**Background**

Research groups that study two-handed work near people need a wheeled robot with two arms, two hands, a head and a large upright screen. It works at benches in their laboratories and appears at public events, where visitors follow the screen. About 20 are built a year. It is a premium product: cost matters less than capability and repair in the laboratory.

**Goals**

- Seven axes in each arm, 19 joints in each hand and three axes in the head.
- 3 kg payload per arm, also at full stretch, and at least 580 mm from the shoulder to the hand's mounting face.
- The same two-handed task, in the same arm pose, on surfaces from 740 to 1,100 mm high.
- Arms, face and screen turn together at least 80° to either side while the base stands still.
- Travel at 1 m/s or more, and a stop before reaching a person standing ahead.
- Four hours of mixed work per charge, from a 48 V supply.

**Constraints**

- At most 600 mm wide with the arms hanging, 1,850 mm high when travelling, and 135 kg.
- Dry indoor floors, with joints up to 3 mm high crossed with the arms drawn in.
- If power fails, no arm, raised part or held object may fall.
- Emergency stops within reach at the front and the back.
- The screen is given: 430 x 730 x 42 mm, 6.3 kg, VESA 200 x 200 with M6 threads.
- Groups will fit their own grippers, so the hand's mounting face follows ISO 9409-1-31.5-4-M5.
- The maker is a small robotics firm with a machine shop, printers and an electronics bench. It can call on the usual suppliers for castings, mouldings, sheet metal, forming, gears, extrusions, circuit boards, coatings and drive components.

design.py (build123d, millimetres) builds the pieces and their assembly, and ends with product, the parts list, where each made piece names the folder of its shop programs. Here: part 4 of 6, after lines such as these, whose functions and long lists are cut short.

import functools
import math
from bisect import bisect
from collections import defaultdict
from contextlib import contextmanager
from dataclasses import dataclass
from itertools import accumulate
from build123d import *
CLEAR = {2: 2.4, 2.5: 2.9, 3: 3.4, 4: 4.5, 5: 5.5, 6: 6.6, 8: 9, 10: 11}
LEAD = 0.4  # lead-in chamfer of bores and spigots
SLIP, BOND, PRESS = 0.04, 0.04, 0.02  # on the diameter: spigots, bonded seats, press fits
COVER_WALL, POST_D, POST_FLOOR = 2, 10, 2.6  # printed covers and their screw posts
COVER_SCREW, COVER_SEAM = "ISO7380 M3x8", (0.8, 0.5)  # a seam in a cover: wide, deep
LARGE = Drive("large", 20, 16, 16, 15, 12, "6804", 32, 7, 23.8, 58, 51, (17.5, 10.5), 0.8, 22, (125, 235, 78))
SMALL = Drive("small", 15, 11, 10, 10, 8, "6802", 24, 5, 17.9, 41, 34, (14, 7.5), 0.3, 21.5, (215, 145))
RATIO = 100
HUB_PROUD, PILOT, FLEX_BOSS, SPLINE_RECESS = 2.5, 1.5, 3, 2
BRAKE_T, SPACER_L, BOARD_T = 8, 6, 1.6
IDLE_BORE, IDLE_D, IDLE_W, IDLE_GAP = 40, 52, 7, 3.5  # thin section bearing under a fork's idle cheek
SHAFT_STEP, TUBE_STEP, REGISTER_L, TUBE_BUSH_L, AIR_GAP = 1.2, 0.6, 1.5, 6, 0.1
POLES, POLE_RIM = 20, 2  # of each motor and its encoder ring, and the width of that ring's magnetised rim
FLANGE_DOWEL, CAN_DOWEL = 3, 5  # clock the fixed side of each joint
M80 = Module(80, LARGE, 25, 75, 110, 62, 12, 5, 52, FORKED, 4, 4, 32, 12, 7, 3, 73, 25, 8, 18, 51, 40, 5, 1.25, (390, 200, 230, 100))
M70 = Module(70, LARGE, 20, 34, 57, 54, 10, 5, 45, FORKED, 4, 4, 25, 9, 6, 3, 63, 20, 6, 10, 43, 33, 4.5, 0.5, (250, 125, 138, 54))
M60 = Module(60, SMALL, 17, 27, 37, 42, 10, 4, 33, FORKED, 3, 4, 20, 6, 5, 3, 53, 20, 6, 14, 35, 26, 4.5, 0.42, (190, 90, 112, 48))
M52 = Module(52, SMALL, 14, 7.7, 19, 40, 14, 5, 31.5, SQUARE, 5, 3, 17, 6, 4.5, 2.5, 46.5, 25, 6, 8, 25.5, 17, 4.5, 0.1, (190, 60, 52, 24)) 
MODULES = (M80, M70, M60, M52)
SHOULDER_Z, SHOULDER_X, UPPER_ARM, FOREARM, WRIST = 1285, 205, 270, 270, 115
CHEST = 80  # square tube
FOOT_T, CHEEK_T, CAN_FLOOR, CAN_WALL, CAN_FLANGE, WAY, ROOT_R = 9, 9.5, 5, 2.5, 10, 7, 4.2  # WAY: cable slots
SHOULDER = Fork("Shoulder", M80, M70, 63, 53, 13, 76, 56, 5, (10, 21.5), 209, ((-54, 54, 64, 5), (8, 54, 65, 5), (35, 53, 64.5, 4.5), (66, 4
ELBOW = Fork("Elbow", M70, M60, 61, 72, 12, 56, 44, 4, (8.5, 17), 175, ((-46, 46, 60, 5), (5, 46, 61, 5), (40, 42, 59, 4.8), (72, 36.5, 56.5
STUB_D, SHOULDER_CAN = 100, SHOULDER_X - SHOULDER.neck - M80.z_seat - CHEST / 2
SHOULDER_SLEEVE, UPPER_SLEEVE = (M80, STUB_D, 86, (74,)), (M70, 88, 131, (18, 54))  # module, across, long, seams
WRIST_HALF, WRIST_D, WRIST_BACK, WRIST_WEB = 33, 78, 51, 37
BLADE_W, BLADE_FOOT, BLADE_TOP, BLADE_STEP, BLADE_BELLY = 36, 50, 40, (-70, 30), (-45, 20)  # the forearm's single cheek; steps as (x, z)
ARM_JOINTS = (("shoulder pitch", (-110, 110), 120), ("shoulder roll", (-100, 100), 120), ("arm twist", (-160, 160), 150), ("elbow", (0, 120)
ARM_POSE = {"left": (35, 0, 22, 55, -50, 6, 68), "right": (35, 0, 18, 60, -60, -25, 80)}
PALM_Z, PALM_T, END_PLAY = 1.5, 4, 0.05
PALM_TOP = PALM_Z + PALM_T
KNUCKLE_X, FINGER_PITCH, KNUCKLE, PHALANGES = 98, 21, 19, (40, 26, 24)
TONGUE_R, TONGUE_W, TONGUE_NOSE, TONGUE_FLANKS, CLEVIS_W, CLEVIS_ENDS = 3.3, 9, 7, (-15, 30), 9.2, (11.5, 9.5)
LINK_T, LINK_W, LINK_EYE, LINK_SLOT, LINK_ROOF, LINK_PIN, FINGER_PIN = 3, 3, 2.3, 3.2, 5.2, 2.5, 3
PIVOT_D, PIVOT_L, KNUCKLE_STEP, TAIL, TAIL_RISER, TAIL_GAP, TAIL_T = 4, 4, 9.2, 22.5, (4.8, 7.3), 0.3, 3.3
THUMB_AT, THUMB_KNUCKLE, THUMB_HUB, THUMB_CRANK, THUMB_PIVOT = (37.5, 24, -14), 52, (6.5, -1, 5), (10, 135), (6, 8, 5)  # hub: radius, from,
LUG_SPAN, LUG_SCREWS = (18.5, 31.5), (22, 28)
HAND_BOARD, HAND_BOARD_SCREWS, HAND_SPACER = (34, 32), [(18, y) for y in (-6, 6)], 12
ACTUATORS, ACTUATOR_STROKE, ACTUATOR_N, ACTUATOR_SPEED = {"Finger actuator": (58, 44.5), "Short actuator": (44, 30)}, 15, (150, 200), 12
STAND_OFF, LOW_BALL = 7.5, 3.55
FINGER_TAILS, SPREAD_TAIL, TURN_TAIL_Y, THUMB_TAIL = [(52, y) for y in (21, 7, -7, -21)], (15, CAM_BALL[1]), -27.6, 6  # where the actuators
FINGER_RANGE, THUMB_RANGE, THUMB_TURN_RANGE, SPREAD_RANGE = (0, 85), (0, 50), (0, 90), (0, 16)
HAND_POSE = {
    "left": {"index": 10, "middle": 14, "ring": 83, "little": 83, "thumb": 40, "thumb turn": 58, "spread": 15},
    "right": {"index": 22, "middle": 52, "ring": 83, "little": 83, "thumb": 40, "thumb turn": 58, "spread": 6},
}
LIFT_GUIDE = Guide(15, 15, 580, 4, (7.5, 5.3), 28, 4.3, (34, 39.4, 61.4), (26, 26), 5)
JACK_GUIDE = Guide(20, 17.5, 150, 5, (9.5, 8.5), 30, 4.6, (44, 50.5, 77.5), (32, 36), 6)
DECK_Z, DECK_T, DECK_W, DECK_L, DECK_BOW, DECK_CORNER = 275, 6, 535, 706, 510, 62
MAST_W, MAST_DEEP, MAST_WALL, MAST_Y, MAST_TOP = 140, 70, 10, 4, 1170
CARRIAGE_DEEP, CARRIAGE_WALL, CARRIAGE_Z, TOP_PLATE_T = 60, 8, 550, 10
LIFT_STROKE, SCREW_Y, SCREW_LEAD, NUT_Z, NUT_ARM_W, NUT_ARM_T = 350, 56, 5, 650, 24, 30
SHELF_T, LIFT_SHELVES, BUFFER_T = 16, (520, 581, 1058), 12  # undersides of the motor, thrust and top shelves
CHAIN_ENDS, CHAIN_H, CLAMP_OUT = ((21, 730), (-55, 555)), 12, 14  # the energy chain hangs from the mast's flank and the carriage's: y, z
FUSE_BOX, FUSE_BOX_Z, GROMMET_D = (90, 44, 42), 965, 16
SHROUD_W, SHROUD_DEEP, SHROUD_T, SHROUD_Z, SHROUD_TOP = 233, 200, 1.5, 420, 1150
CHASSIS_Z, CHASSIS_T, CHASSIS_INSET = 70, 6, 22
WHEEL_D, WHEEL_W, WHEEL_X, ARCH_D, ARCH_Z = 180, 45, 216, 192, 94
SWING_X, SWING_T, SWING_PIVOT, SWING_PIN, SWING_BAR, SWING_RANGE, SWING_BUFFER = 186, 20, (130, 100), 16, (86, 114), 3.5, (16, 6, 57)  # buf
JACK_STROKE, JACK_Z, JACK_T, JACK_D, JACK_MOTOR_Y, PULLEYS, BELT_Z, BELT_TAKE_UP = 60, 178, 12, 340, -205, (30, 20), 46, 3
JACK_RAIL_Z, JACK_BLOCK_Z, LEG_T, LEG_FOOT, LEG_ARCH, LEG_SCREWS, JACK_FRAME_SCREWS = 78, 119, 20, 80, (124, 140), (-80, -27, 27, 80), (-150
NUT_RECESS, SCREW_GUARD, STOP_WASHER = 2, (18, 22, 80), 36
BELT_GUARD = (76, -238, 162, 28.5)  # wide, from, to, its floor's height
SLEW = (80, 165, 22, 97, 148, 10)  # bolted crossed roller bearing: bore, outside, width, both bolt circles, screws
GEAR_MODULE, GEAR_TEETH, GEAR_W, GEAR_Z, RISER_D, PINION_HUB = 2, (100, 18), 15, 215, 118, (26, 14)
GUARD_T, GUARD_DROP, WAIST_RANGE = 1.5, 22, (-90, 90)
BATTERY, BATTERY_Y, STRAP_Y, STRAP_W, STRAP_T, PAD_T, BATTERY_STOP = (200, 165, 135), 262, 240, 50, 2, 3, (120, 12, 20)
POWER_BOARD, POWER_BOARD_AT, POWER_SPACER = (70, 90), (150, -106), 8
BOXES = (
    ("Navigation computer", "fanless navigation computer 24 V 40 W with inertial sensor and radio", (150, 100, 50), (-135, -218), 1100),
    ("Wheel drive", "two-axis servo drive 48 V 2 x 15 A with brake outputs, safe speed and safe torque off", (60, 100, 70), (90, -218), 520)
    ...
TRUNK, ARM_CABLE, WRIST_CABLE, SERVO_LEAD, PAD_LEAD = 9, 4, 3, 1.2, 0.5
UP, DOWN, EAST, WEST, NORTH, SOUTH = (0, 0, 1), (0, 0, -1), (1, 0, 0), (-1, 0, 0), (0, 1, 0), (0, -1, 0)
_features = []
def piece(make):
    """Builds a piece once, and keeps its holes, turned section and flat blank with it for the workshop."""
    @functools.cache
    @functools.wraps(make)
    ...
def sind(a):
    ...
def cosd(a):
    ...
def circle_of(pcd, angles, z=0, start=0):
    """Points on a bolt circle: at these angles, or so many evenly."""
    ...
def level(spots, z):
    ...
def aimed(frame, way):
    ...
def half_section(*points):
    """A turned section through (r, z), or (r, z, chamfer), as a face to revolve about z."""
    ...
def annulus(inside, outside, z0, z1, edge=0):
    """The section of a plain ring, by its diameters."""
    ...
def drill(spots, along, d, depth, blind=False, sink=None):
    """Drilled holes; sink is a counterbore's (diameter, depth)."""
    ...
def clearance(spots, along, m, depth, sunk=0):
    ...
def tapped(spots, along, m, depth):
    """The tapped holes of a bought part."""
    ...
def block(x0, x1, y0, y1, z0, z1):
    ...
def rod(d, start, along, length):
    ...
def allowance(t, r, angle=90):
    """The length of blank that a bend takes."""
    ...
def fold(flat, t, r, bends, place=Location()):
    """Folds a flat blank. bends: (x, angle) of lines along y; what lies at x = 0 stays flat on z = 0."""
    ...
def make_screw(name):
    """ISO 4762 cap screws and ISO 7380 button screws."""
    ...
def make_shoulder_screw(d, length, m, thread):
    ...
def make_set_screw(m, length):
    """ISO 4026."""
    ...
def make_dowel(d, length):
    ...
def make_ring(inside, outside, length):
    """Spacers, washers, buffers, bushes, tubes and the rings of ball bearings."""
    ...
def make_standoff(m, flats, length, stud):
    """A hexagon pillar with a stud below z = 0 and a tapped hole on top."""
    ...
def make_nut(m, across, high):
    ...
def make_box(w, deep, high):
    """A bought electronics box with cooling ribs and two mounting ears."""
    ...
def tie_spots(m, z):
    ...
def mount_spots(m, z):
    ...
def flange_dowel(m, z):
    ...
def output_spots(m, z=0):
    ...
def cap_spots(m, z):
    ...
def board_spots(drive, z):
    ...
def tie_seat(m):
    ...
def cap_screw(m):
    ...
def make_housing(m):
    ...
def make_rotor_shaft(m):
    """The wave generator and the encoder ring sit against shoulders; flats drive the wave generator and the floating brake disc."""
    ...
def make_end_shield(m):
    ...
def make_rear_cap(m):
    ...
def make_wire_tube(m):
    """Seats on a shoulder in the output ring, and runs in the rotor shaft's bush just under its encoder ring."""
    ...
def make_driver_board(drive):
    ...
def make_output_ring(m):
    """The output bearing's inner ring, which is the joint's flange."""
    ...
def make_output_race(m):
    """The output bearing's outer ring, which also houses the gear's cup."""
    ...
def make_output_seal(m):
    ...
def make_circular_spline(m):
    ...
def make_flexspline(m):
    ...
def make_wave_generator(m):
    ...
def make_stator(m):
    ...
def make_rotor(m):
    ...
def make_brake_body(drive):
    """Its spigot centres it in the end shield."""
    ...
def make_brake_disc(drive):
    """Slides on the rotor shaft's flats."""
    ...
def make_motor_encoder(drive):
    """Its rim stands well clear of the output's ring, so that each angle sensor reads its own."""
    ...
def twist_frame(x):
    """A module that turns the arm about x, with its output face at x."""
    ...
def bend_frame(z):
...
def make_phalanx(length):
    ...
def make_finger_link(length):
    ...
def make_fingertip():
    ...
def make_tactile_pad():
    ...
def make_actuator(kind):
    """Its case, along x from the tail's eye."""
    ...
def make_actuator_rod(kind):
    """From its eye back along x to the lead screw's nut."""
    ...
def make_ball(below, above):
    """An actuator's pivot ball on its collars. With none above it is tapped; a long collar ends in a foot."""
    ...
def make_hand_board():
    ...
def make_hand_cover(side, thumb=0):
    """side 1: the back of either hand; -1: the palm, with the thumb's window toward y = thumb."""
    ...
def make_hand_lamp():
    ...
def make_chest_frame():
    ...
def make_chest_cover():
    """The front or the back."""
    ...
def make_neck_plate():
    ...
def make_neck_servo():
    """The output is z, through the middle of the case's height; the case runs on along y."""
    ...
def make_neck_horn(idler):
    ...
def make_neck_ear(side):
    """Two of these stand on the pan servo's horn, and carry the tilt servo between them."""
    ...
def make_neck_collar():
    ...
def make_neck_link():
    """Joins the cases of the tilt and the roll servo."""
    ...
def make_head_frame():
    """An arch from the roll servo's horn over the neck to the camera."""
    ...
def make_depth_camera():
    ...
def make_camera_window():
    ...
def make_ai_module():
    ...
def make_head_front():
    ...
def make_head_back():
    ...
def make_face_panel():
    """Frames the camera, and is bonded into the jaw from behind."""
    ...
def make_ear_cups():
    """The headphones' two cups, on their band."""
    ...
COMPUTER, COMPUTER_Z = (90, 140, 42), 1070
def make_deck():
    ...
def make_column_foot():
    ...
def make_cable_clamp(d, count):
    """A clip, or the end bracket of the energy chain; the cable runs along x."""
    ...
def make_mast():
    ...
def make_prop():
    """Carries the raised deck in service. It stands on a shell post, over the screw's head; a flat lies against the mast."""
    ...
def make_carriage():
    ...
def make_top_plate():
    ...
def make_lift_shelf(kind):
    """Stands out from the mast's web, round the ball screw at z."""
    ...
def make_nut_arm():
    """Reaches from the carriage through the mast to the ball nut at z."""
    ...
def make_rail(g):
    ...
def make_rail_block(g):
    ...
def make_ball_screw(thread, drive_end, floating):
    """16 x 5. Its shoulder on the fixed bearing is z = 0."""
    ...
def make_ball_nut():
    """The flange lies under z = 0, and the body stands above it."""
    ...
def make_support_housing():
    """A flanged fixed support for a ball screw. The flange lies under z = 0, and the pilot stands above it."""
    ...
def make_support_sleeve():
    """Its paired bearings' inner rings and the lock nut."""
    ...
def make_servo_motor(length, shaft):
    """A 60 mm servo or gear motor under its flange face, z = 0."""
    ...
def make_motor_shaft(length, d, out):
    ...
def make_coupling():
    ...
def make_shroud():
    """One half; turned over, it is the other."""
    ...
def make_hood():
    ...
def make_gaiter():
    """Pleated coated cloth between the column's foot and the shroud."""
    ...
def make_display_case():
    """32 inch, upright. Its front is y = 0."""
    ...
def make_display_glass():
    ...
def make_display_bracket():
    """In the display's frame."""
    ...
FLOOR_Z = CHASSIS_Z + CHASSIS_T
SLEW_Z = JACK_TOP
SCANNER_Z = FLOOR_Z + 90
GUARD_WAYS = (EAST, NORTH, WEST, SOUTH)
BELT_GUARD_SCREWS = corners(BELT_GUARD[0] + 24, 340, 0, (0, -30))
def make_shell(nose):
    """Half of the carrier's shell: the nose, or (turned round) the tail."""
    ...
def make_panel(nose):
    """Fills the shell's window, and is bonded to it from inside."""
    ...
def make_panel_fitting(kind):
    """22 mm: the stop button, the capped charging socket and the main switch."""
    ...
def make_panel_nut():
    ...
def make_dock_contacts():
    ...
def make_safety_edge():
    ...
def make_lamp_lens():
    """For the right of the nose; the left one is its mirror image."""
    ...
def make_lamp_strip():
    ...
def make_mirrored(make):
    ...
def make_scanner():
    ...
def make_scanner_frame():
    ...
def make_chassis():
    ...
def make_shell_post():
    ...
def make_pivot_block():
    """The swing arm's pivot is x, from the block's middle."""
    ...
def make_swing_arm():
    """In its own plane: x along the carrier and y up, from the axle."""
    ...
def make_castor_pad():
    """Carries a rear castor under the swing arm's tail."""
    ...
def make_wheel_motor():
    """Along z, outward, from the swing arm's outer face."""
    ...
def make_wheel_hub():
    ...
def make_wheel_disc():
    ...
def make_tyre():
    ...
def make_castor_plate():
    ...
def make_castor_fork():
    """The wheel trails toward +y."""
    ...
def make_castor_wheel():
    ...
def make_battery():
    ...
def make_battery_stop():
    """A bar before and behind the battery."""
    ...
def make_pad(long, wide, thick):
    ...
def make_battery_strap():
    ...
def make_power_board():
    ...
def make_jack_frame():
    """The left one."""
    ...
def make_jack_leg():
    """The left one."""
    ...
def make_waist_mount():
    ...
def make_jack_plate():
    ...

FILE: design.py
@piece
def make_slew_ring(inner):
    way, outside, wide, inner_pcd, outer_pcd, screws = SLEW
    race = (inner_pcd + outer_pcd) / 2
    with BuildPart() as ring:
        revolve(annulus(way, race - 0.1, 0, wide, 0.5) if inner else annulus(race, outside, 0, wide, 0.5), Axis.Z)
        if inner:
            tapped(circle_of(inner_pcd, screws, wide), DOWN, 5, wide)
        else:
            drill(circle_of(outer_pcd, screws, wide), DOWN, 5.5, wide, sink=(9.5, 5.4))
    return ring.part


BACKLASH = 0.15


def gear_outline(teeth, turn):
    """Involute teeth of 20 degrees; the first points to the angle turn."""
    r = GEAR_MODULE * teeth / 2
    base, root, tip = r * cosd(20), r - 1.25 * GEAR_MODULE, r + GEAR_MODULE
    involute = lambda radius: math.tan(a := math.acos(min(base / radius, 1))) - a
    half = lambda radius: math.degrees((math.pi * GEAR_MODULE / 2 - BACKLASH) / (2 * r) + involute(r) - involute(radius))
    start = max(base, root)
    radii = [start + (tip - start) * f for f in (0, 0.15, 0.4, 0.7, 1)]
    on = lambda radius, a: (radius * cosd(a), radius * sind(a), 0)
    edges = []
    for k in range(teeth):
        a, pitch = turn + 360 * k / teeth, 360 / teeth
        rise, fall = [on(q, a - half(q)) for q in radii], [on(q, a + half(q)) for q in radii[::-1]]
        edges += [Edge.make_spline(rise), Edge.make_line(rise[-1], fall[0]), Edge.make_spline(fall)]
        gap = [fall[-1]] * (start > root) + [on(root, a + half(start)), on(root, a + pitch - half(start))] + [on(start, a + pitch - half(start))] * (start > root)
        edges += [Edge.make_line(p, q) for p, q in zip(gap, gap[1:])]
    return Face(Wire(edges))


@piece
def make_waist_gear():
    way, low, r = SLEW[0] / 2, SLEW_Z + SLEW[2] - GEAR_Z, GEAR_MODULE * (GEAR_TEETH[0] + 2) / 2
    with BuildPart() as gear:
        revolve(half_section((way - 3, low - 2, LEAD), (way - 0.02, low - 2, LEAD), (way - 0.02, low), (RISER_D / 2, low), (RISER_D / 2, 0), (r + 0.01, 0), (r + 0.01, GEAR_W), (r - 12, GEAR_W), (r - 12, 6), (way - 3, 6, LEAD)), Axis.Z)
        extrude(gear_outline(GEAR_TEETH[0], 0), 2 * GEAR_W, both=True, mode=Mode.INTERSECT)
        clearance(circle_of(SLEW[3], SLEW[5], 6), DOWN, 5, 6 - low)
    return gear.part


@piece
def make_waist_pinion():
    """Keyed to the gear motor's shaft."""
    with BuildPart() as pinion:
        extrude(gear_outline(GEAR_TEETH[1], 0), GEAR_W + 1, dir=UP)
        add(rod(PINION_HUB[0], (0, 0, 0), DOWN, PINION_HUB[1]))
        Cylinder(7 - PRESS / 2, 3 * GEAR_W, mode=Mode.SUBTRACT)
        add(block(0, 9.3, -2.5, 2.5, -2 * GEAR_W, 2 * GEAR_W), mode=Mode.SUBTRACT)  # DIN 6885 keyway
    return pinion.part


@piece
def make_keyed_shaft(length, out):
    """The waist gear motor's output, with its key."""
    with BuildPart() as shaft:
        revolve(half_section((0, 24 - length), (9, 24 - length), (9, out - 30), (7, out - 30), (7, out - 0.5, 0.5), (0, out - 0.5)), Axis.Z)
        add(block(0, 9, -2.49, 2.49, out - 27.5, out - 2.5))
        tapped([(0, 0, out - 0.5)], DOWN, 5, 12.5)
    return shaft.part


@piece
def make_riser():
    """Carries the deck on the waist gear."""
    high = DECK_Z - DECK_T - GEAR_Z - 6
    with BuildPart() as riser:
        revolve(half_section((SLEW[0] / 2, 0, LEAD), (RISER_D / 2 - 2, 0, LEAD), (RISER_D / 2 - 2, high, LEAD), (SLEW[0] / 2, high, LEAD)), Axis.Z)
        clearance(circle_of(SLEW[3], SLEW[5], high), DOWN, 5, high)
    return riser.part


@piece
def make_gear_guard():
    """A rolled skirt round the turntable. With the jack up it still stands in the shell's well, and leaves no gap for a finger."""
    t, r, high = GUARD_T, JACK_D / 2 + 0.05, DECK_Z - DECK_T - 3 - JACK_Z
    with BuildPart() as guard:
        revolve(annulus(2 * r, 2 * (r + t), -GUARD_DROP, high), Axis.Z)
        for x, y, _ in GUARD_WAYS:
            drill([((r + t) * x, (r + t) * y, JACK_T / 2)], (-x, -y, 0), 5, 3)
    return guard.part


def pitch_radius(teeth):
    return teeth * 5 / (2 * math.pi)


@piece
def make_pulley(teeth, d):
    """HTD 5M for a 9 mm belt, whose middle is z = 0; its teeth and the belt's are left plain."""
    r = pitch_radius(teeth) - 0.57
    with BuildPart() as pulley:
        revolve(half_section((d / 2, -14), (13, -14), (13, -6.5), (r + 2.5, -6.5), (r + 2.5, -5), (r, -5), (r, 5), (r + 2.5, 5), (r + 2.5, 6.5), (d / 2, 6.5)), Axis.Z)
        tapped([(13, 0, -10.3)], WEST, 4, 13 - d / 2 + 0.5)
    return pulley.part


@piece
def make_belt():
    big, small = (pitch_radius(n) for n in PULLEYS)
    lean = math.degrees(math.asin((big - small) / -JACK_MOTOR_Y))
    with BuildPart() as belt:
        for more, mode in ((1.2, Mode.ADD), (-0.57, Mode.SUBTRACT)):
            with BuildSketch():
                with BuildLine():
                    a, b = ((big + more) * cosd(lean), -(big + more) * sind(lean)), ((small + more) * cosd(lean), JACK_MOTOR_Y - (small + more) * sind(lean))
                    ThreePointArc(a, (0, big + more), (-a[0], a[1]))
                    Line((-a[0], a[1]), (-b[0], b[1]))
                    ThreePointArc((-b[0], b[1]), (0, JACK_MOTOR_Y - small - more), b)
                    Line(b, a)
                make_face()
            extrude(amount=4.5, both=True, mode=mode)
    return belt.part


@piece
def make_belt_guard():
    """A tray under the chassis, round the belt and the waist motor's end."""
    (wide, start, end, floor), t = BELT_GUARD, GUARD_T
    bend, deep, middle = allowance(t, t), CHASSIS_Z - floor, (start + end) / 2
    side = wide / 2 - t + bend / 2
    brim = side + bend + deep - 3 * t
    hole = brim + bend / 2 + BELT_GUARD_SCREWS[-1][0] - wide / 2 - 2 * t
    tab = (end - start) / 2 - t + bend / 2
    with BuildSketch() as sides:
        RectangleRounded(2 * hole + 14, end - start - 4 * t, 3)
        with Locations(*[(math.copysign(hole, x), y - middle) for x, y, _ in BELT_GUARD_SCREWS]):
            Circle(CLEAR[4] / 2 + 0.25, mode=Mode.SUBTRACT)
    with BuildSketch() as ends:
        RectangleRounded(2 * (tab + bend / 2 + deep - t - 1), wide - 4 * t, 3)
    with BuildPart() as guard:
        place = Pos(0, middle, floor - t)
        add(fold(ends.face(), t, t, [(tab, 90), (-tab, 90)], place * Rot(0, 0, 90)))
        add(fold(sides.face(), t, t, [(brim, -90), (-brim, -90), (side, 90), (-side, 90)], place))
    _features[-1].update(flat=sides.face().fuse(ends.face().rotate(Axis.Z, 90)), cross_bends=[(tab, 90), (-tab, 90)])
    return guard.part


# ---------------------------------------------------------------- The parts list
KINDS = {}
AL, HARD_AL, SHEET_AL, STEEL, C45, STAINLESS, RACE = "aluminium 6061-T6", "aluminium 7075-T6", "aluminium 5052-H32", "mild steel S235", "steel C45", "stainless steel 304", "bearing steel 100Cr6"
BRIGHT, ANODISED, BLACK, WHITE, CHARCOAL, BLUE = "aluminium", "black anodised aluminium", "#17181b paint", "#e9eaec paint", "#35373b paint", "#1273c9 paint"


def made(name, material, finish, make, *sizes):
    KINDS[name] = (functools.partial(make, *sizes), dict(folder=name.lower().replace(" ", "_"), material=material, finish=finish))


def bought(name, what, grams, material, finish, make, *sizes, **more):
    KINDS[name] = (functools.partial(make, *sizes), dict(bought=what, grams=round(grams, 1), material=material, finish=finish, **more))


def standard(name, what, make, *sizes):
    KINDS[name] = (functools.partial(make, *sizes), dict(bought=what))


def ball_bearing(name, what, grams, inside, race, outside, width):
    bought(f"{name} inner ring", what, 0.3 * grams, RACE, "steel", make_ring, inside, race, width)
    bought(f"{name} outer ring", what, 0.7 * grams, RACE, "steel", make_ring, race + 0.1, outside, width)


for m in MODULES:
    made(f"Housing {m.d}", AL, BRIGHT, make_housing, m)
    made(f"Rotor shaft {m.d}", HARD_AL, BRIGHT, make_rotor_shaft, m)
    made(f"End shield {m.d}", AL, BRIGHT, make_end_shield, m)
    made(f"Rear cap {m.d}", AL, BRIGHT, make_rear_cap, m)
    made(f"Wire tube {m.d}", AL, BRIGHT, make_wire_tube, m)
    what, grams = f"crossed roller output bearing {m.d} with flange and lip seal, for gear size {m.gear}", m.grams[0]
    bought(f"Output ring {m.d}", what, 0.5 * grams, RACE, "steel", make_output_ring, m)
    bought(f"Output race {m.d}", what, 0.5 * grams, RACE, "steel", make_output_race, m)
    bought(f"Output seal {m.d}", what, 1, "rubber NBR", "black rubber", make_output_seal, m)
    what, grams = f"strain wave reducer, short cup, size {m.gear}, {RATIO} to 1", m.grams[1]
    bought(f"Circular spline {m.d}", what, 0.42 * grams, "alloy steel 42CrMo4", "blackened steel", make_circular_spline, m)
    bought(f"Flexspline {m.d}", what, 0.18 * grams, "alloy steel 42CrMo4", "steel", make_flexspline, m)
    bought(f"Wave generator {m.d}", what, 0.4 * grams, RACE, "steel", make_wave_generator, m)
    what = f"frameless torque motor {m.motor_d} x {m.stack}, 48 V, {m.motor_nm} N m, {POLES} poles, with thermistor"
    bought(f"Stator {m.d}", what, m.grams[2], "electrical steel M270-35A", "copper", make_stator, m)
    bought(f"Rotor {m.d}", what, m.grams[3], STAINLESS, "nickel", make_rotor, m)

for drive in (LARGE, SMALL):
    size = drive.name.capitalize()
    made(f"{size} driver board", "FR4", "green plastic", make_driver_board, drive)
    ball_bearing(f"Bearing {drive.bearing}", f"BEARING {drive.bearing}", 18 if drive is LARGE else 7, drive.journal, drive.race, drive.bearing_d, drive.bearing_w)
    what, grams = f"spring-applied brake 48 V 4 W, {drive.board} x {BRAKE_T}, {drive.brake_nm} N m", 85 if drive is LARGE else 42
    bought(f"{size} brake", what, 0.85 * grams, STEEL, "zinc steel", make_brake_body, drive)
    bought(f"{size} brake disc", what, 0.15 * grams, STAINLESS, "dark grey plastic", make_brake_disc, drive)
    bought(f"{size} motor encoder", f"encoder magnet ring, N42SH on an aluminium hub, {POLES} axial poles, bore {drive.end:g}", 5, AL, ANODISED, make_motor_encoder, drive)
    bought(f"{size} output encoder", f"absolute encoder magnet ring, N42SH, diametric, bore {drive.tube_end:g}", 2 if drive is LARGE else 1.2, "magnet NdFeB", "nickel", make_ring, drive.tube_end + BOND, 2 * drive.rings[1], 1.5)
    bought(f"{size} tube bush", f"plain bush {drive.tube} x {drive.tube + 2} x {TUBE_BUSH_L}, PTFE lined", 2, "sintered bronze", "brass", make_ring, drive.tube + 0.06, drive.tube + 2, TUBE_BUSH_L)
bought("Board spacer", f"spacer 2.7 x 5 x {SPACER_L}", 0.6, "brass C360", "brass", make_ring, 2.7, 5, SPACER_L)
for d in (3, 4, 5):
    standard(f"Dowel {d}", f"ISO2338 {d}x10", make_dowel, d, 10)

made("Shoulder can", AL, BRIGHT, make_can, M80, SHOULDER_CAN)
made("Shoulder sleeve", "ABS", BLACK, make_sleeve, *SHOULDER_SLEEVE)
made("Upper arm sleeve", "ABS", WHITE, make_sleeve, *UPPER_SLEEVE)
for f, can, colour in ((SHOULDER, "Upper arm can", BLACK), (ELBOW, "Forearm can", WHITE)):
    made(f"{f.name} bracket", AL, BRIGHT, make_barrel_bracket, f)
    metal = ANODISED if f is SHOULDER else BRIGHT
    made(f"{f.name} driven cheek", AL, metal, make_driven_cheek, f)
    made(f"{f.name} idle cheek", AL, metal, make_idle_cheek, f)
    made(f"{f.name} yoke", AL, metal, make_yoke, f)
    made(can, AL, BRIGHT, make_can, f.carries, f.can)
    made(f"{f.name} barrel cover", "ABS", colour, make_barrel_cover, f)
    made(f"{f.name} fork cover", "ABS", colour, make_fork_cover, f)
ball_bearing("Idle bearing", f"thin section bearing {IDLE_BORE} x {IDLE_D} x {IDLE_W}, radial, 3.4 kN", 32, IDLE_BORE, IDLE_BORE + 4, IDLE_D, IDLE_W)
made("Forearm blade", AL, BRIGHT, make_forearm_blade)
made("Forearm cover", "ABS", WHITE, make_forearm_cover)
made("Blade cover", "ABS", WHITE, make_blade_cover)
made("Wrist frame", AL, BRIGHT, make_wrist_frame)
made("Wrist front cover", "ABS", WHITE, make_wrist_cover, 1)
made("Wrist back cover", "ABS", WHITE, make_wrist_cover, -1)

made("Hand adapter", AL, "#b9a888 anodised aluminium", make_hand_adapter)
made("Palm plate", AL, ANODISED, make_palm_plate)
made("Thumb lug", AL, ANODISED, make_thumb_lug)
made("Spread cam", HARD_AL, ANODISED, make_spread_cam)
made("Knuckle", HARD_AL, ANODISED, make_knuckle)
made("Left thumb knuckle", HARD_AL, ANODISED, make_thumb_knuckle, -1)
made("Right thumb knuckle", HARD_AL, ANODISED, make_thumb_knuckle, 1)
made("Long finger link", STAINLESS, "steel", make_finger_link, PHALANGES[0])
made("Short finger link", STAINLESS, "steel", make_finger_link, PHALANGES[1])
made("Long phalanx", "acetal (POM)", "black plastic", make_phalanx, PHALANGES[0])
made("Short phalanx", "acetal (POM)", "black plastic", make_phalanx, PHALANGES[1])
made("Fingertip", "ABS", "black plastic", make_fingertip)
made("Hand board", "FR4", "green plastic", make_hand_board)
made("Hand back cover", "ABS", "#b9bcc0 paint", make_hand_cover, 1)
made("Left palm cover", "ABS", BLACK, make_hand_cover, -1, -1)
made("Right palm cover", "ABS", BLACK, make_hand_cover, -1, 1)
for name, motor, grams, balls in (
    ("Finger actuator", "in line", 26, {"tail ball": (STAND_OFF, 0), "pin ball": (TONGUE_W / 2, TONGUE_W / 2)}),
    ("Short actuator", "alongside", 24, {"tail ball": (STAND_OFF, 3), "pin ball": (TONGUE_W / 2, TONGUE_W / 2), "low ball": (LOW_BALL, 3)}),
):
    what = f"linear servo actuator 12 V 0.7 A, {ACTUATOR_N[0]} N, stroke {ACTUATOR_STROKE}, motor {motor}, self-locking lead screw, position sensor, ball ends"
    bought(name, what, grams, AL, "black plastic", make_actuator, name)
    bought(f"{name} rod", what, 3, STAINLESS, "steel", make_actuator_rod, name)
    for end, collars in balls.items():
        bought(f"{name} {end}", what, 1 if end == "tail ball" else 0.5, STAINLESS, "steel", make_ball, *collars)
bought("Hand lamp", "pilot LED 3 mm, 12 V 0.1 W, with resistor and leads", 0.3, "PC", "#35c8f0 plastic", make_hand_lamp)
bought("Tactile pad", "tactile sensor pad 8 x 10.5, 3.3 V, I2C, self-adhesive", 0.4, "silicone", "dark grey rubber", make_tactile_pad)
bought("Finger pin", f"hinge pin {FINGER_PIN} x 16, knurled for 4 at one end", 0.9, STAINLESS, "steel", make_dowel, FINGER_PIN, 16)
bought("Heel pin", f"hardened hinge pin {LINK_PIN} x 16, knurled for 3 at one end", 0.6, "stainless steel 420", "steel", make_dowel, LINK_PIN, 16)
standard("Anchor pin", f"ISO2338 {LINK_PIN}x8", make_dowel, LINK_PIN, 8)
standard("Cam pin", f"ISO2338 {FINGER_PIN}x6", make_dowel, FINGER_PIN, 6)
bought("Knuckle pivot", f"socket shoulder screw, shoulder {PIVOT_D} x {PIVOT_L}, thread M3", 1.3, "alloy steel 42CrMo4", "blackened steel", make_shoulder_screw, PIVOT_D, PIVOT_L, 3, 4)
bought("Thumb pivot", "socket shoulder screw, shoulder {} x {}, thread M{}".format(*THUMB_PIVOT), 4.8, "alloy steel 42CrMo4", "blackened steel", make_shoulder_screw, *THUMB_PIVOT, 6)
bought("Hand pillar", f"hexagon pillar M2.5 x {HAND_SPACER}, male and female", 1.4, "brass C360", "brass", make_standoff, 2.5, 5, HAND_SPACER, 5)

made("Chest frame", AL, BRIGHT, make_chest_frame)
made("Chest cover", "ABS", BLACK, make_chest_cover)
made("Neck plate", AL, BRIGHT, make_neck_plate)
made("Left neck ear", SHEET_AL, ANODISED, make_neck_ear, 1)
made("Right neck ear", SHEET_AL, ANODISED, make_neck_ear, -1)
made("Neck collar", "ABS", "#8b8e93 paint", make_neck_collar)
made("Neck link", AL, ANODISED, make_neck_link)
made("Head frame", SHEET_AL, ANODISED, make_head_frame)
made("Head front", "ABS", WHITE, make_head_front)
made("Head back", "ABS", WHITE, make_head_back)
made("Face panel", "ABS", BLACK, make_face_panel)
what = "bus servo 12 V, 10.6 N m stall, 272 to 1, absolute encoder, 33.5 x 58.5 x 44"
bought("Neck servo", what, 150, AL, "black plastic", make_neck_servo)
bought("Neck horn", what, 15, AL, "blackened steel", make_neck_horn, False)
bought("Neck horn with idler", what, 22, AL, "blackened steel", make_neck_horn, True)
what = "stereo depth camera 90 x 25 x 25, USB 5 V 3.5 W"
bought("Depth camera", what, 68, AL, BRIGHT, make_depth_camera)
bought("Camera window", what, 4, "glass", "black plastic", make_camera_window)
bought("AI module", "AI computer module 12 V 25 W with carrier board, heat sink and fan", 240, AL, "black plastic", make_ai_module)
bought("Headphones", "cat-ear headphones, whose band is a spring clip", 260, "ABS", "#8a63c9 plastic", make_ear_cups, prop=True)

made("Deck", AL, CHARCOAL, make_deck)
made("Column foot", AL, ANODISED, make_column_foot)
made("Mast", AL, BRIGHT, make_mast)
made("Carriage", AL, BRIGHT, make_carriage)
made("Top plate", AL, BRIGHT, make_top_plate)
for kind in ("motor", "thrust", "top"):
    made(f"{kind.capitalize()} shelf", AL, BRIGHT, make_lift_shelf, kind)
made("Nut arm", AL, BRIGHT, make_nut_arm)
made("Service prop", AL, BRIGHT, make_prop)
made("Shroud", SHEET_AL, BLACK, make_shroud)
made("Hood", "ABS", BLACK, make_hood)
made("Display bracket", SHEET_AL, BLACK, make_display_bracket)
for rail, runner, g, grams, moment in (("Rail", "Rail block", LIFT_GUIDE, (840, 180), 100), ("Jack rail", "Jack block", JACK_GUIDE, (330, 300), 200)):
    what = f"profile rail and carriage {g.wide}, standard, static moment {moment} N m, rail {g.long} long"
    bought(rail, what, grams[0], RACE, "steel", make_rail, g)
    bought(runner, what, grams[1], RACE, "steel", make_rail_block, g)
for name, thread, drive_end, floating, grams in (("Lift", 465, 13, 10, 770), ("Jack", 165, 21, 0, 295)):
    what = f"ball screw and nut 16 x {SCREW_LEAD}, thread {thread} long, 13.5 kN"
    bought(f"{name} screw", what, grams, RACE, "steel", make_ball_screw, thread, drive_end, floating)
    bought(f"{name} nut", what, 220, RACE, "steel", make_ball_nut)
what = "flanged fixed bearing unit 12 for a ball screw, paired angular contact bearings and lock nut"
bought("Support housing", what, 190, C45, "blackened steel", make_support_housing)
bought("Support sleeve", what, 70, RACE, "steel", make_support_sleeve)
ball_bearing("Bearing 6000", "BEARING 6000", 19, 10, 15.1, 26, 8)
for name, what, length, grams, shaft in (
    ("Lift", "servo motor 60, 48 V 400 W, 1.27 N m, with absolute encoder and brake 1.3 N m", 148, 1700, (make_motor_shaft, 148, 14, 30)),
    ("Jack", "servo motor 60, 48 V 200 W, 0.64 N m, with absolute encoder and brake 1.3 N m", 118, 1300, (make_motor_shaft, 118, 14, 30)),
    ("Waist", "planetary gear motor 60, 48 V 100 W, 50 to 1, 15 N m, with absolute encoder and brake 0.35 N m", 140, 1700, (make_keyed_shaft, 140, 35)),
):
    bought(f"{name} motor", what, grams - 200, AL, "black paint", make_servo_motor, length, 18 if name == "Waist" else 14)
    bought(f"{name} motor shaft", what, 300 if name == "Waist" else 170, C45, "steel", *shaft)
standard("Nut M4", "ISO4032 M4", make_nut, 4, 7, 3.2)
bought("Slot washer", "heavy washer 4.3 x 12 x 2, hardened", 1.6, STEEL, "zinc steel", make_ring, 4.3, 12, 2)
bought("Pinion washer", "shaft end washer 5.5 x 20 x 2", 4.5, C45, "zinc steel", make_ring, 5.5, 20, 2)
standard("Set screw", "ISO4026 M4x6", make_set_screw, 4, 6)
bought("Coupling", "disc coupling 32, bores 14 and 10, with set screws, 6 N m", 45, AL, BRIGHT, make_coupling)
bought("Lift buffer", f"rubber buffer 10 x {BUFFER_T}, bonded", 1.2, "rubber NBR", "black rubber", make_dowel, 10, BUFFER_T)
bought("Computer", "fanless real-time computer 24 V 35 W with EtherCAT master", 700, AL, "black paint", make_box, *COMPUTER)
bought("Fuse box", "terminal box with two fuses 58 V 15 A and a force-guided relay 12 V 16 A, coil 24 V", 240, "PC", "dark grey plastic", make_box, *FUSE_BOX)
bought("Chain bracket", "end bracket with strain relief, of an energy chain 10 x 10 inside, radius 38, 340 long", 30, "PA6", "black plastic", make_cable_clamp, CHAIN_H + 0.4, 2)
bought("Trunk clip", f"screw-on cable clip {TRUNK}", 5, "PA6", "black plastic", make_cable_clamp, TRUNK + 0.2, 1)
bought("Trunk grommet", f"rubber grommet 12 x {GROMMET_D} x {CARRIAGE_WALL}", 1, "rubber EPDM", "black rubber", make_ring, 12, GROMMET_D - 0.1, CARRIAGE_WALL)
bought("Shroud pillar", "hexagon pillar M4 x 45, male and female", 6, AL, BRIGHT, make_standoff, 4, 8, (SHROUD_W - MAST_W) / 2 - SHROUD_T, 8)
bought("Gaiter", "pleated column bellows, coated fabric", 160, "fabric", "black fabric", make_gaiter)
what = "32 inch display 24 V 45 W, VESA 200"
bought("Display", what, 4600, "ABS", "#101113 plastic", make_display_case)
bought("Display glass", what, 1700, "glass", "#07090c plastic", make_display_glass)

made("Chassis", STEEL, "black paint", make_chassis)
made("Nose shell", "ABS", BLUE, make_shell, True)
made("Tail shell", "ABS", BLUE, make_shell, False)
made("Nose panel", "ABS", BLACK, make_panel, True)
made("Tail panel", "ABS", BLACK, make_panel, False)
made("Lamp lens", "PETG", "#ffc04a plastic", make_lamp_lens)
made("Mirrored lamp lens", "PETG", "#ffc04a plastic", make_mirrored, make_lamp_lens)
made("Scanner frame", "ABS", "#e4dcb4 paint", make_scanner_frame)
made("Shell post", AL, BRIGHT, make_shell_post)
made("Pivot block", HARD_AL, BRIGHT, make_pivot_block)
made("Swing arm", AL, BRIGHT, make_swing_arm)
made("Castor pad", AL, BRIGHT, make_castor_pad)
made("Battery stop", AL, BRIGHT, make_battery_stop)
bought("Battery pad", "self-adhesive EPDM foam pad 180 x 50 x 3", 4, "foam", "black rubber", make_pad, BATTERY[0] - 20, STRAP_W, PAD_T)
made("Battery strap", SHEET_AL, BRIGHT, make_battery_strap)
made("Power board", "FR4", "green plastic", make_power_board)
made("Jack frame", AL, BRIGHT, make_jack_frame)
made("Jack leg", AL, BRIGHT, make_jack_leg)
made("Screw guard", AL, BRIGHT, make_ring, *SCREW_GUARD)
made("Belt guard", SHEET_AL, BRIGHT, make_belt_guard)
made("Waist mount", AL, BRIGHT, make_waist_mount)
made("Jack plate", AL, BRIGHT, make_jack_plate)
made("Waist gear", C45, "steel", make_waist_gear)
made("Waist pinion", C45, "steel", make_waist_pinion)
made("Riser", AL, BRIGHT, make_riser)
made("Gear guard", SHEET_AL, BLACK, make_gear_guard)
bought("Lamp strip", "amber LED strip 24 V 0.7 W, self-adhesive", 3, "silicone", "#ffd98a plastic", make_lamp_strip)
bought("Mirrored lamp strip", "amber LED strip 24 V 0.7 W, self-adhesive", 3, "silicone", "#ffd98a plastic", make_mirrored, make_lamp_strip)
bought("Safety edge", "pressure-sensitive safety edge, 8k2, self-adhesive", 140, "rubber EPDM", "black rubber", make_safety_edge)
bought("Stop button", "emergency stop button for a 22 mm hole, short body, 2 NC, 24 V 3 A", 45, "PA6", "#c8231e plastic", make_panel_fitting, "stop")
bought("Charging socket", "charging socket 22 mm, 2 poles, 60 V 15 A, with cap", 35, "PA6", "#c8231e plastic", make_panel_fitting, "socket")
bought("Main switch", "latching high-current push switch 22 mm, 60 V 25 A", 35, STAINLESS, "steel", make_panel_fitting, "switch")
bought("Panel nut", "panel nut M22 x 1.5", 3, "PA6", "black plastic", make_panel_nut)
bought("Dock contacts", "docking contact block, 2 poles, 60 V 20 A, with a relay that keeps it dead until docked", 70, "PA6", "black plastic", make_dock_contacts)
bought("Scanner", "safety laser scanner 270 degrees, 24 V 4 W, two safe field outputs, Ethernet", 350, "PC", "black plastic", make_scanner)
bought("Scanner pillar", f"hexagon pillar M3 x {SCANNER_Z - FLOOR_Z}, male and female", 7, AL, BRIGHT, make_standoff, 3, 6, SCANNER_Z - FLOOR_Z, 6)
bought("Board pillar", f"hexagon pillar M3 x {POWER_SPACER}, male and female", 1.5, "brass C360", "brass", make_standoff, 3, 5.5, POWER_SPACER, 6)
bought("Battery", "lithium iron phosphate battery 48 V 20 Ah, 60 A, with protection, thermistor and fuse", 8200, "ABS", "dark grey plastic", make_battery)
for name, what, size, _, grams in BOXES:
    bought(name, what, grams, AL, "dark grey paint", make_box, *size)
what = "planetary wheel gear motor 48 V 200 W, 25 to 1, 15 N m, with encoder and brake 1.3 N m"
bought("Wheel motor", what, 2000, AL, "black paint", make_wheel_motor)
bought("Wheel hub", what, 500, C45, "steel", make_wheel_hub)
what = f"drive wheel {WHEEL_D} x {WHEEL_W}, polyurethane on aluminium, 250 kg"
bought("Wheel disc", what, 900, AL, "#55585e paint", make_wheel_disc)
bought("Tyre", what, 340, "TPU", "#80675f plastic", make_tyre)
what = "low swivel castor, plate 60 x 60, wheel 50 x 20, 70 high, 50 kg"
bought("Castor plate", what, 86, STEEL, "zinc steel", make_castor_plate)
bought("Castor fork", what, 93, STEEL, "zinc steel", make_castor_fork)
bought("Castor wheel", what, 26, "PA6", "dark grey plastic", make_castor_wheel)
bought("Swing pivot", f"shoulder screw {SWING_PIN} x {SWING_T}, M12, 12.9", 85, "alloy steel 42CrMo4", "blackened steel", make_shoulder_screw, SWING_PIN, SWING_T + 0.1, 12, 18)
bought("Swing bush", f"plain bush {SWING_PIN} x {SWING_PIN + 2} x {SWING_T}, PTFE lined", 8, "sintered bronze", "brass", make_ring, SWING_PIN + 0.02, SWING_PIN + 2, SWING_T - 0.2)
bought("Swing buffer", "rubber buffer {} x {}, bonded".format(*SWING_BUFFER), 1.4, "rubber NBR", "black rubber", make_ring, 4, *SWING_BUFFER[:2])
bought("Jack buffer", f"rubber pad {LEG_T} x 40 x {LEG_FOOT - FLOOR_Z}, bonded", 4, "rubber NBR", "black rubber", make_pad, LEG_T, 40, LEG_FOOT - FLOOR_Z)
bought("Stop washer", f"shaft end washer 6.6 x {STOP_WASHER} x 4", 31, C45, "zinc steel", make_ring, 6.6, STOP_WASHER, 4)
what = "crossed roller bearing 80 x 165 x 22 with mounting holes, static 50.9 kN"
bought("Slew inner ring", what, 1050, RACE, "steel", make_slew_ring, True)
bought("Slew outer ring", what, 1550, RACE, "steel", make_slew_ring, False)
for name, teeth, d in (("Screw pulley", PULLEYS[0], 10), ("Motor pulley", PULLEYS[1], 14)):
    bought(name, f"timing pulley round-tooth 5 mm, {teeth} teeth, hub with set screw, bore {d}", 2 * teeth, AL, BRIGHT, make_pulley, teeth, d)
bought("Belt", "timing belt round-tooth 5 mm, 9 wide, endless, 535 long", 19, "rubber CR", "black rubber", make_belt, flexible=True)


# ---------------------------------------------------------------- Putting it together
PLACES, BODIES, STEPS, STROKES = defaultdict(list), defaultdict(list, carrier=[]), [[]], {}
JOINS, JOINTS, COUPLES, DRIVES, STOPS, LOOPS, SLINGS, TOOLS, CABLES = ([] for _ in range(9))
HERE, FLIP = Location(), Rot(180, 0, 0)


def listed(values):
    return [round(v, 12) + 0.0 for v in values]


def lift(z):
    return Pos(0, 0, z)


def copy(name, link, at):
    """Enters one more copy of a piece on a link, and gives its name."""
    PLACES[name].append(at)
    BODIES[link].append(label := f"{name}-{len(PLACES[name])}")
    return label


def put(labels, frame=HERE, way=None, travel=0):
    """A step of the order. way is where they come from, seen in the frame."""
    STEPS[-1].append({"put": list(labels)} | ({"from": listed(aimed(frame, way)), "travel": travel} if way else {}))


def steer(label, frame, *moves):
    """A step in several straight moves, from its place outward."""
    STEPS[-1].append({"put": [label], "path": [listed(aimed(frame, move)) for move in moves]})


def fit(name, link, at, way=None, travel=0, **joins):
    """One copy in a step of its own; joins are given as press=, glue= and so on."""
    put([label := copy(name, link, at)], at, way, travel)
    JOINS.extend([label, other, how] for how, other in joins.items())
    return label


def fit_all(name, link, frames, way, travel):
    put(labels := [copy(name, link, at) for at in frames], frames[0], way, travel)
    return labels


def screws(what, link, frame, spots, along):
    """Screws whose heads bear at these spots, and whose shanks point along. All but the covers' are set with thread locker."""
    what = what if what.startswith("ISO") else f"ISO4762 {what}"
    name = what.replace("ISO4762", "Screw").replace("ISO7380", "Button screw")
    standard(name, what, make_screw, what)
    frames = [frame * Plane(origin=p, z_dir=-Vector(along)).location for p in spots]
    return fit_all(name, link, frames, UP, float(what.split("x")[1]) + 12)


@contextmanager
def group(name, frame, way, travel):
    """What is built aside first, and then comes in as one."""
    STEPS.append([])
    yield
    steps = STEPS.pop()
    STEPS[-1].append({"group": name, "steps": steps})
    put([f"@{name}"], frame, way, travel)


def joint(name, on, moves, frame, axis, limits=None, pose=0, kind="hinge", **more):
    """Its limits count from the straight pose; the design stands at pose."""
    span = {"range": [round(v - pose, 2) for v in limits]} if limits else {}
    JOINTS.append(dict(name=name, type=kind, on=on, moves=moves, at=listed(frame.position), axis=listed(aimed(frame, axis)), **span, **more))


def driven(name, by, rated, peak, speed, brake=True):
    DRIVES.append(dict(joint=name, by=list(by), rated=rated, peak=peak, speed=speed, brake=brake))


def follows(name, drive, ratio, **how):
    COUPLES.append(dict(follows=name, drive=drive, ratio=round(ratio, 5), **how))


def loop(first, second, frame, **how):
    LOOPS.append(dict(between=[first, second], at=listed(frame.position), **how))


def bearing(name, inner_link, outer_link, at, way, travel):
    put(rings := [copy(f"{name} inner ring", inner_link, at), copy(f"{name} outer ring", outer_link, at)], at, way, travel)
    return rings


def joint_module(name, m, at, turned, case, output, speed, turn):
    """A module, built from its housing both ways. at, turned: the frames of its case and its output.
    turn: 1 if the output turns right-handed about z as the joint advances."""
    drive, size, rotor = m.drive, m.drive.name.capitalize(), f"{name} rotor"
    with group(f"{name} module", at, DOWN, m.z_back - m.z_seat + 15):
        housing = fit(f"Housing {m.d}", case, at)
        front = bearing(f"Bearing {drive.bearing}", rotor, case, at * lift(m.z_housing + 1.5), UP, 50)
        stator = fit(f"Stator {m.d}", case, at, UP, 45, glue=housing)
        shaft = fit(f"Rotor shaft {m.d}", rotor, at, UP, 55)
        fit(f"{size} tube bush", rotor, at * lift(m.z_encoder + 2 - TUBE_BUSH_L), UP, 10, press=shaft)  # it also keeps the gear's grease from the brake and the encoders
        magnets = fit(f"Rotor {m.d}", rotor, at, UP, 50, glue=shaft)
        rear = bearing(f"Bearing {drive.bearing}", rotor, case, at * lift(m.z_shield - 3.5), UP, 25)
        fit(f"End shield {m.d}", case, at, UP, 25)
        wave = fit(f"Wave generator {m.d}", rotor, at, DOWN, 12, glue=shaft)
        fit(f"Circular spline {m.d}", case, at, DOWN, 12)
        with group(f"{name} output", at, DOWN, m.z_board + 5):
            put(flange := [copy(f"Output ring {m.d}", output, turned), copy(f"Output race {m.d}", case, at), copy(f"Output seal {m.d}", case, at)])
            cup = fit(f"Flexspline {m.d}", output, turned, UP, 20)
            screws(f"M{m.flex_m}x{2 * m.flex_m + 2}", output, turned, circle_of(m.flex_pcd, m.flex_n, m.hub_t + FLEX_BOSS, 30), DOWN)
            tube = fit(f"Wire tube {m.d}", output, turned, UP, 30, glue=flange[0])
            fit(f"Dowel {m.dowel}", output, turned * Pos(m.out_pcd / 2, 0, -4), DOWN, 12, press=flange[0])
        screws(f"M{m.tie_m}x{m.tie_length}", case, at, tie_spots(m, tie_seat(m)), UP)
        put([copy(f"{size} brake", case, at * lift(m.z_brake)), copy(f"{size} brake disc", rotor, at * lift(m.z_brake))], at, UP, 20)
        fit(f"{size} motor encoder", rotor, at * lift(m.z_encoder), UP, 10, glue=shaft)
        fit(f"{size} output encoder", output, turned * lift(m.z_encoder + 2.5), UP, 10, glue=tube)
        fit_all("Board spacer", case, [at * Pos(*p) for p in board_spots(drive, m.z_brake + BRAKE_T)], UP, 15)
        fit(f"{size} driver board", case, at * lift(m.z_board), UP, 10)
        screws("M2.5x20", case, at, board_spots(drive, m.z_board + BOARD_T), DOWN)
        cap = fit(f"Rear cap {m.d}", case, at, UP, 30)
        screws(f"M2.5x{cap_screw(m)}", case, at, cap_spots(m, m.z_back), DOWN)
        fit(f"Dowel {FLANGE_DOWEL}", case, at * Pos(flange_dowel(m, m.z_seat - m.flange_t)[0]), DOWN, 40, press=housing)
    screws(f"M3x{2 * m.flange_t}", case, at, mount_spots(m, m.z_seat - m.flange_t), UP)
    module_leads(m, case, at)
    JOINS.extend([[front[1], housing, "press"], [front[0], shaft, "press"], [rear[0], shaft, "press"]])
    joint(rotor, case, rotor, at, UP)
    follows(rotor, name, -turn * RATIO, between=[wave, cup], unit=True)
    driven(name, (stator, magnets), m.rated, m.peak, speed)
    return cap


def output_screws(m, link, at, grip, length):
    screws(f"M{m.out_m}x{length}", link, at, output_spots(m, -grip), UP)


def cover_screws(link, at, spots, out):
    screws(COVER_SCREW, link, at, [Vector(p) + Vector(out) * POST_FLOOR for p in spots], -Vector(out))


def cover(name, link, at, spots, out, travel=70):
    """A cover on its posts."""
    label = fit(name, link, at, out, travel)
    cover_screws(link, at, spots, out)
    return label


def sleeve(name, m, link, at, length):
    fit(name, link, at, DOWN, length + 10)
    for i in (-1, 1):
        x, y = i * cosd(sleeve_angle(m)), -i * sind(sleeve_angle(m))
        screws(COVER_SCREW, link, at, [((m.flange_d / 2 + 2.2) * x, (m.flange_d / 2 + 2.2) * y, m.z_seat + CAN_FLANGE / 2)], (-x, -y, 0))


def can(name, m, link, frame, x, on):
    fit(f"Dowel {CAN_DOWEL}", link, frame * can_frame(x) * Pos(can_dowel(m, -5.5)[0]), UP, 12, press=on)
    fit(name, link, frame * can_frame(x), UP, 20)
    screws("M5x12", link, frame * can_frame(x), can_spots(m, CAN_FLOOR), DOWN)


def fork(f, name, speed, turn, barrel, link, before, after, can_name):
    """A bending joint: its module in the barrel on one link, and the fork of the next."""
    m = f.module
    fit(f"{f.name} bracket", barrel, before, EAST, 20)
    output_screws(m, barrel, before * twist_frame(-f.neck), FOOT_T, 16)
    cap = joint_module(name, m, before * bend_frame(f.half) * Rot(0, 0, sleeve_angle(m)), after * bend_frame(f.half), barrel, link, speed, turn)
    for side in (HERE, FLIP):
        cover(f"{f.name} barrel cover", barrel, before * side, barrel_posts(f, 1), NORTH)
    size, under_head = f"M{f.screw_m}x{2 * f.screw_m + 2}", f.inner + cheek_grip(f)
    with group(f"{name} cheek", after, UP, 2 * f.outer):
        yoke = fit(f"{f.name} yoke", link, after * can_frame(f.can_x))
        for spot in cheek_spots(f, f.inner - 5, [1]):
            fit(f"Dowel {f.screw_m}", link, after * Pos(spot), UP, 12, press=yoke)
        fit(f"{f.name} driven cheek", link, after * lift(f.inner), UP, 20)
        screws(size, link, after, cheek_spots(f, under_head, [0]), DOWN)
    output_screws(m, link, after * bend_frame(f.half), CHEEK_T - PILOT - 3, 12)
    rings = bearing("Idle bearing", barrel, link, after * FLIP * lift(f.inner - IDLE_GAP + 1), UP, 15)
    fit(f"{f.name} idle cheek", link, after * FLIP * lift(f.inner), UP, 20, glue=rings[1])
    JOINS.append([rings[0], cap, "press"])
    screws(size, link, after * FLIP, cheek_spots(f, under_head), DOWN)
    can(can_name, f.carries, link, after, f.can_x, yoke)


def fork_covers(f, link, frame):
    for side in (HERE, FLIP):
        cover(f"{f.name} fork cover", link, frame * side, level(f.posts, f.outer), UP)


def arm_frames(side):
    """The sense of an arm's joints, and for each of them the frame before its turn and the frame after it."""
    s, frame, frames = {"left": -1, "right": 1}[side], lift(SHOULDER_Z) * Rot(0, 0, 180 * (side == "right")), []
    for k, (step, angle) in enumerate(zip((SHOULDER_X, 0, UPPER_ARM, 0, FOREARM, 0, WRIST), ARM_POSE[side])):
        before = frame * Pos(step, 0, 0)
        frame = before * (Rot(0, 0, s * angle) if k % 2 else Rot(s * angle, 0, 0))
        frames.append((before, frame))
    return s, frames


def arm_links(side):
    return ["torso"] + [f"{side} {link}" for link in ("shoulder", "upper arm", "elbow barrel", "elbow fork", "forearm", "wrist", "hand")]


def arm(side):
    (s, frames), links = arm_frames(side), arm_links(side)
    names, speeds = [f"{side} {j[0]}" for j in ARM_JOINTS], [j[2] for j in ARM_JOINTS]
    for k, (before, _) in enumerate(frames):
        joint(names[k], links[k], links[k + 1], before, (0, 0, s) if k % 2 else (s, 0, 0), ARM_JOINTS[k][1], ARM_POSE[side][k])

    def twist(k, m, x, clocked=0):
        at, turned = (frame * twist_frame(x) * Rot(0, 0, i * clocked) for frame, i in zip(frames[k], (1, -1)))
        joint_module(names[k], m, at, turned, links[k], links[k + 1], speeds[k], -s)
        return at

    can("Shoulder can", M80, links[0], frames[0][0], CHEST / 2 - SHOULDER_X, "Chest frame-1")
    sleeve("Shoulder sleeve", M80, links[0], twist(0, M80, -SHOULDER.neck), SHOULDER_SLEEVE[2])
    fork(SHOULDER, names[1], speeds[1], -s, *links[1:3], *frames[1], "Upper arm can")
    sleeve("Upper arm sleeve", M70, links[2], twist(2, M70, -ELBOW.neck), UPPER_SLEEVE[2])
    fork_covers(SHOULDER, links[2], frames[1][1])
    fork(ELBOW, names[3], speeds[3], -s, *links[3:5], *frames[3], "Forearm can")
    twist(4, M60, ELBOW.output_x - FOREARM)
    fork_covers(ELBOW, links[4], frames[3][1])

    forearm, wrist = frames[5]
    fit("Forearm blade", links[5], forearm, EAST, 20)
    output_screws(M60, links[5], forearm * twist_frame(ELBOW.output_x - FOREARM), FOOT_T, 16)
    with group(f"{side} wrist", wrist, DOWN, 30):
        fit("Wrist frame", links[6], wrist)
        joint_module(names[5], M60, wrist * blade_frame(), forearm * blade_frame(), links[6], links[5], speeds[5], s)
        twist(6, M52, 0, 90)
        cover("Wrist front cover", links[6], wrist, level(WRIST_POSTS, WRIST_RING), UP)
        cover("Wrist back cover", links[6], wrist, level(WRIST_POSTS, -WRIST_RING), DOWN)
    output_screws(M60, links[5], forearm * blade_frame(), BLADE_TOP - WRIST_HALF - 2, 12)
    fit("Forearm cover", links[5], forearm, DOWN, 90)
    for i in (-1, 1):
        cover_screws(links[5], forearm, [(x, i * y, z) for x, y, z in FOREARM_POSTS], (0, i, 0))
    cover("Blade cover", links[5], forearm, BLADE_POSTS, UP)
    hand(side, s, frames[6][1])
    arm_cables(side, s, links, frames)


def across(frame, at=(0, 0, 0)):
    """A frame at a finger's pin, with z along it."""
    return frame * Pos(at) * Rot(-90, 0, 0)


def pointing(start, end, z_of):
    """A frame at start with x toward end, and z as near as may be to that of z_of."""
    x, z = (end.position - start.position).normalized(), Vector(aimed(z_of, UP))
    return Plane(origin=start.position, x_dir=x, z_dir=z - x * z.dot(x)).location


def actuator_parts(kind, links, tail, head, ball, over):
    """Case, rod and both balls, each on its link. over: turned so that its motor lies on the other side. Gives them, and the case's link and frame."""
    frames = pointing(tail, head, tail * FLIP if over else tail), Pos(head.position - tail.position) * pointing(tail, head, head), tail, head
    return list(map(copy, (kind, f"{kind} rod", f"{kind} tail ball", f"{kind} {ball}"), links, frames)), (links[0], frames[0])


def actuator(name, kind, on, tail, moves, eye, ball, pose, limits, over=False, **more):
    """A linear actuator that swings between two balls and turns a joint from pose to its limits. eye: the frame of the rod's ball at an angle of that joint."""
    plunger, head, length = f"{name} rod", eye(pose), lambda angle: (eye(angle).position - tail.position).length
    parts, (case, at) = actuator_parts(kind, (f"{name} actuator", plunger, on, moves), tail, head, ball, over)
    if kind == "Finger actuator":
        joint(case, on, case, at, EAST, kind="ball")
        loop(plunger, moves, head, type="ball")
    else:  # it works in one plane
        joint(case, on, case, Pos(tail.position), aimed(head, UP))
        loop(plunger, moves, head, axis=listed(aimed(head, UP)))
    STROKES[name] = lambda angle: round(length(angle) - length(pose), 2)
    joint(plunger, case, plunger, at, EAST, sorted(map(STROKES[name], limits)), kind="slide", **more)
    driven(plunger, parts[:2], *ACTUATOR_N, ACTUATOR_SPEED)
    return parts, (case, at)

def finger_frames(root, bend):
    """The frames of a finger's three segments."""
    frames = [root]
    for length, angle in zip((0, *PHALANGES), bends(bend)):
        frames.append(frames[-1] * Pos(length, 0, 0) * Rot(0, angle, 0))
    return frames[1:]


def finger_link(name, k, holder, on, tongue, frames):
    """The link across segment k, pinned into the tongue before it."""
    link, anchor, heel = f"{name} link {k + 1}", across(tongue, ANCHOR_AT), across(frames[k + 1], HEEL_AT)
    fit(("Long finger link", "Short finger link")[k], link, pointing(anchor, heel, anchor), aimed(pointing(anchor, heel, anchor).inverse() * tongue, EAST), 15)
    fit("Anchor pin", on, anchor * lift(-4), UP, 15, press=holder)
    joint(link, on, link, anchor, UP)
    loop(link, f"{name} segment {k + 2}", heel, axis=listed(aimed(heel, UP)))


def finger_root(name, knuckle, link, root, bend, limits, kind, on, tail, over=False, **more):
    """A finger's first segment on its knuckle, with both links and the actuator. Gives the actuator's link and frame."""
    frames, segments = finger_frames(root, bend), [f"{name} segment {k + 1}" for k in range(3)]
    for k, (before, frame) in enumerate(zip([link, *segments], frames)):
        joint(f"{name} bend {k + 1}", before, segments[k], frame, NORTH)
    finger_link(name, 0, knuckle, link, root, frames)
    with group(segments[0], frames[0], UP, 40):
        first = fit("Long phalanx", segments[0], frames[0])
        finger_link(name, 1, first, segments[0], frames[0] * Pos(PHALANGES[0], 0, 0), frames)
    fit("Finger pin", segments[0], across(frames[0]) * lift(-8), UP, 20, press=first)
    parts, case = actuator(name, kind, on, tail, segments[0], lambda angle: across(root * Rot(0, angle, 0), EAR_AT), "pin ball", bend, limits, over, **more)
    put(parts, root * Rot(0, bend * (kind == "Finger actuator"), 0), DOWN, 30)
    fit("Finger pin", segments[0], across(frames[0], EAR_AT) * lift(-8), UP, 20, press=first)
    return case


def finger_end(name, root, bend, free):
    """Its other two segments, pinned from the side that is free."""
    for k, (kind, frame) in enumerate(zip(("Short phalanx", "Fingertip"), finger_frames(root, bend)[1:])):
        label = fit(kind, link := f"{name} segment {k + 2}", frame, UP, 25)
        for pin, at in (("Finger pin", Vector()), ("Heel pin", HEEL_AT)):
            fit(pin, link, across(frame, at) * lift(-8), (0, 0, free), 17, press=label)
    fit("Tactile pad", link, frame, DOWN, 5, glue=label)


def thumb(side, s, at, cases):
    """The thumb on its lug, with the actuators that bend and turn it. Gives the link and frame of its root."""
    palm, name, pose = f"{side} hand", f"{side} thumb", HAND_POSE[side]
    base = at * Plane(origin=(THUMB_AT[0], s * THUMB_AT[1], THUMB_AT[2]), x_dir=(0, s, 0), z_dir=WEST).location
    link, turned = f"{name} knuckle", base * Rot(0, 0, s * pose["thumb turn"])
    root, tail = turned * Pos(THUMB_KNUCKLE, 0, 0), turned * Pos(THUMB_TAIL, 0, THUMB_HUB[1] - STAND_OFF) * FLIP
    joint(f"{name} turn", palm, link, base, (0, 0, s))
    with group(name, at, DOWN, 30):
        knuckle = fit(f"{side.capitalize()} thumb knuckle", link, turned)
        cases["thumb"] = finger_root(name, knuckle, link, root, pose["thumb"], THUMB_RANGE, "Short actuator", link, tail, s < 0)
        screws("ISO7380 M3x16", link, tail, [(0, 0, 3)], DOWN)
        fit("Thumb lug", palm, at * Plane(origin=(LUG_X, s * THUMB_AT[1], THUMB_AT[2]), x_dir=(0, s, 0), z_dir=(s, 0, 0)).location, (0, 0, -s), 15)
        fit("Thumb pivot", link, turned * lift(THUMB_HUB[2] + THUMB_PIVOT[1]), UP, 20)
        tail, crank = at * Pos(TURN_TAIL[0], s * TURN_TAIL[1], PALM_Z - STAND_OFF) * FLIP, lambda angle: base * Rot(0, 0, s * angle) * Pos(*thumb_crank(s), THUMB_HUB[1] - LOW_BALL) * FLIP
        parts, cases["turn"] = actuator(f"{name} turn", "Short actuator", palm, tail, link, crank, "low ball", pose["thumb turn"], THUMB_TURN_RANGE, s > 0)
        put(parts, at, UP, 20)
        screws("ISO7380 M3x10", link, crank(pose["thumb turn"]), [(0, 0, 3)], DOWN)
    screws("M3x10", palm, at, [(LUG_X, s * y, PALM_TOP) for y in LUG_SCREWS], DOWN)
    screws("M3x14", palm, tail, [(0, 0, 3)], DOWN)
    return link, root
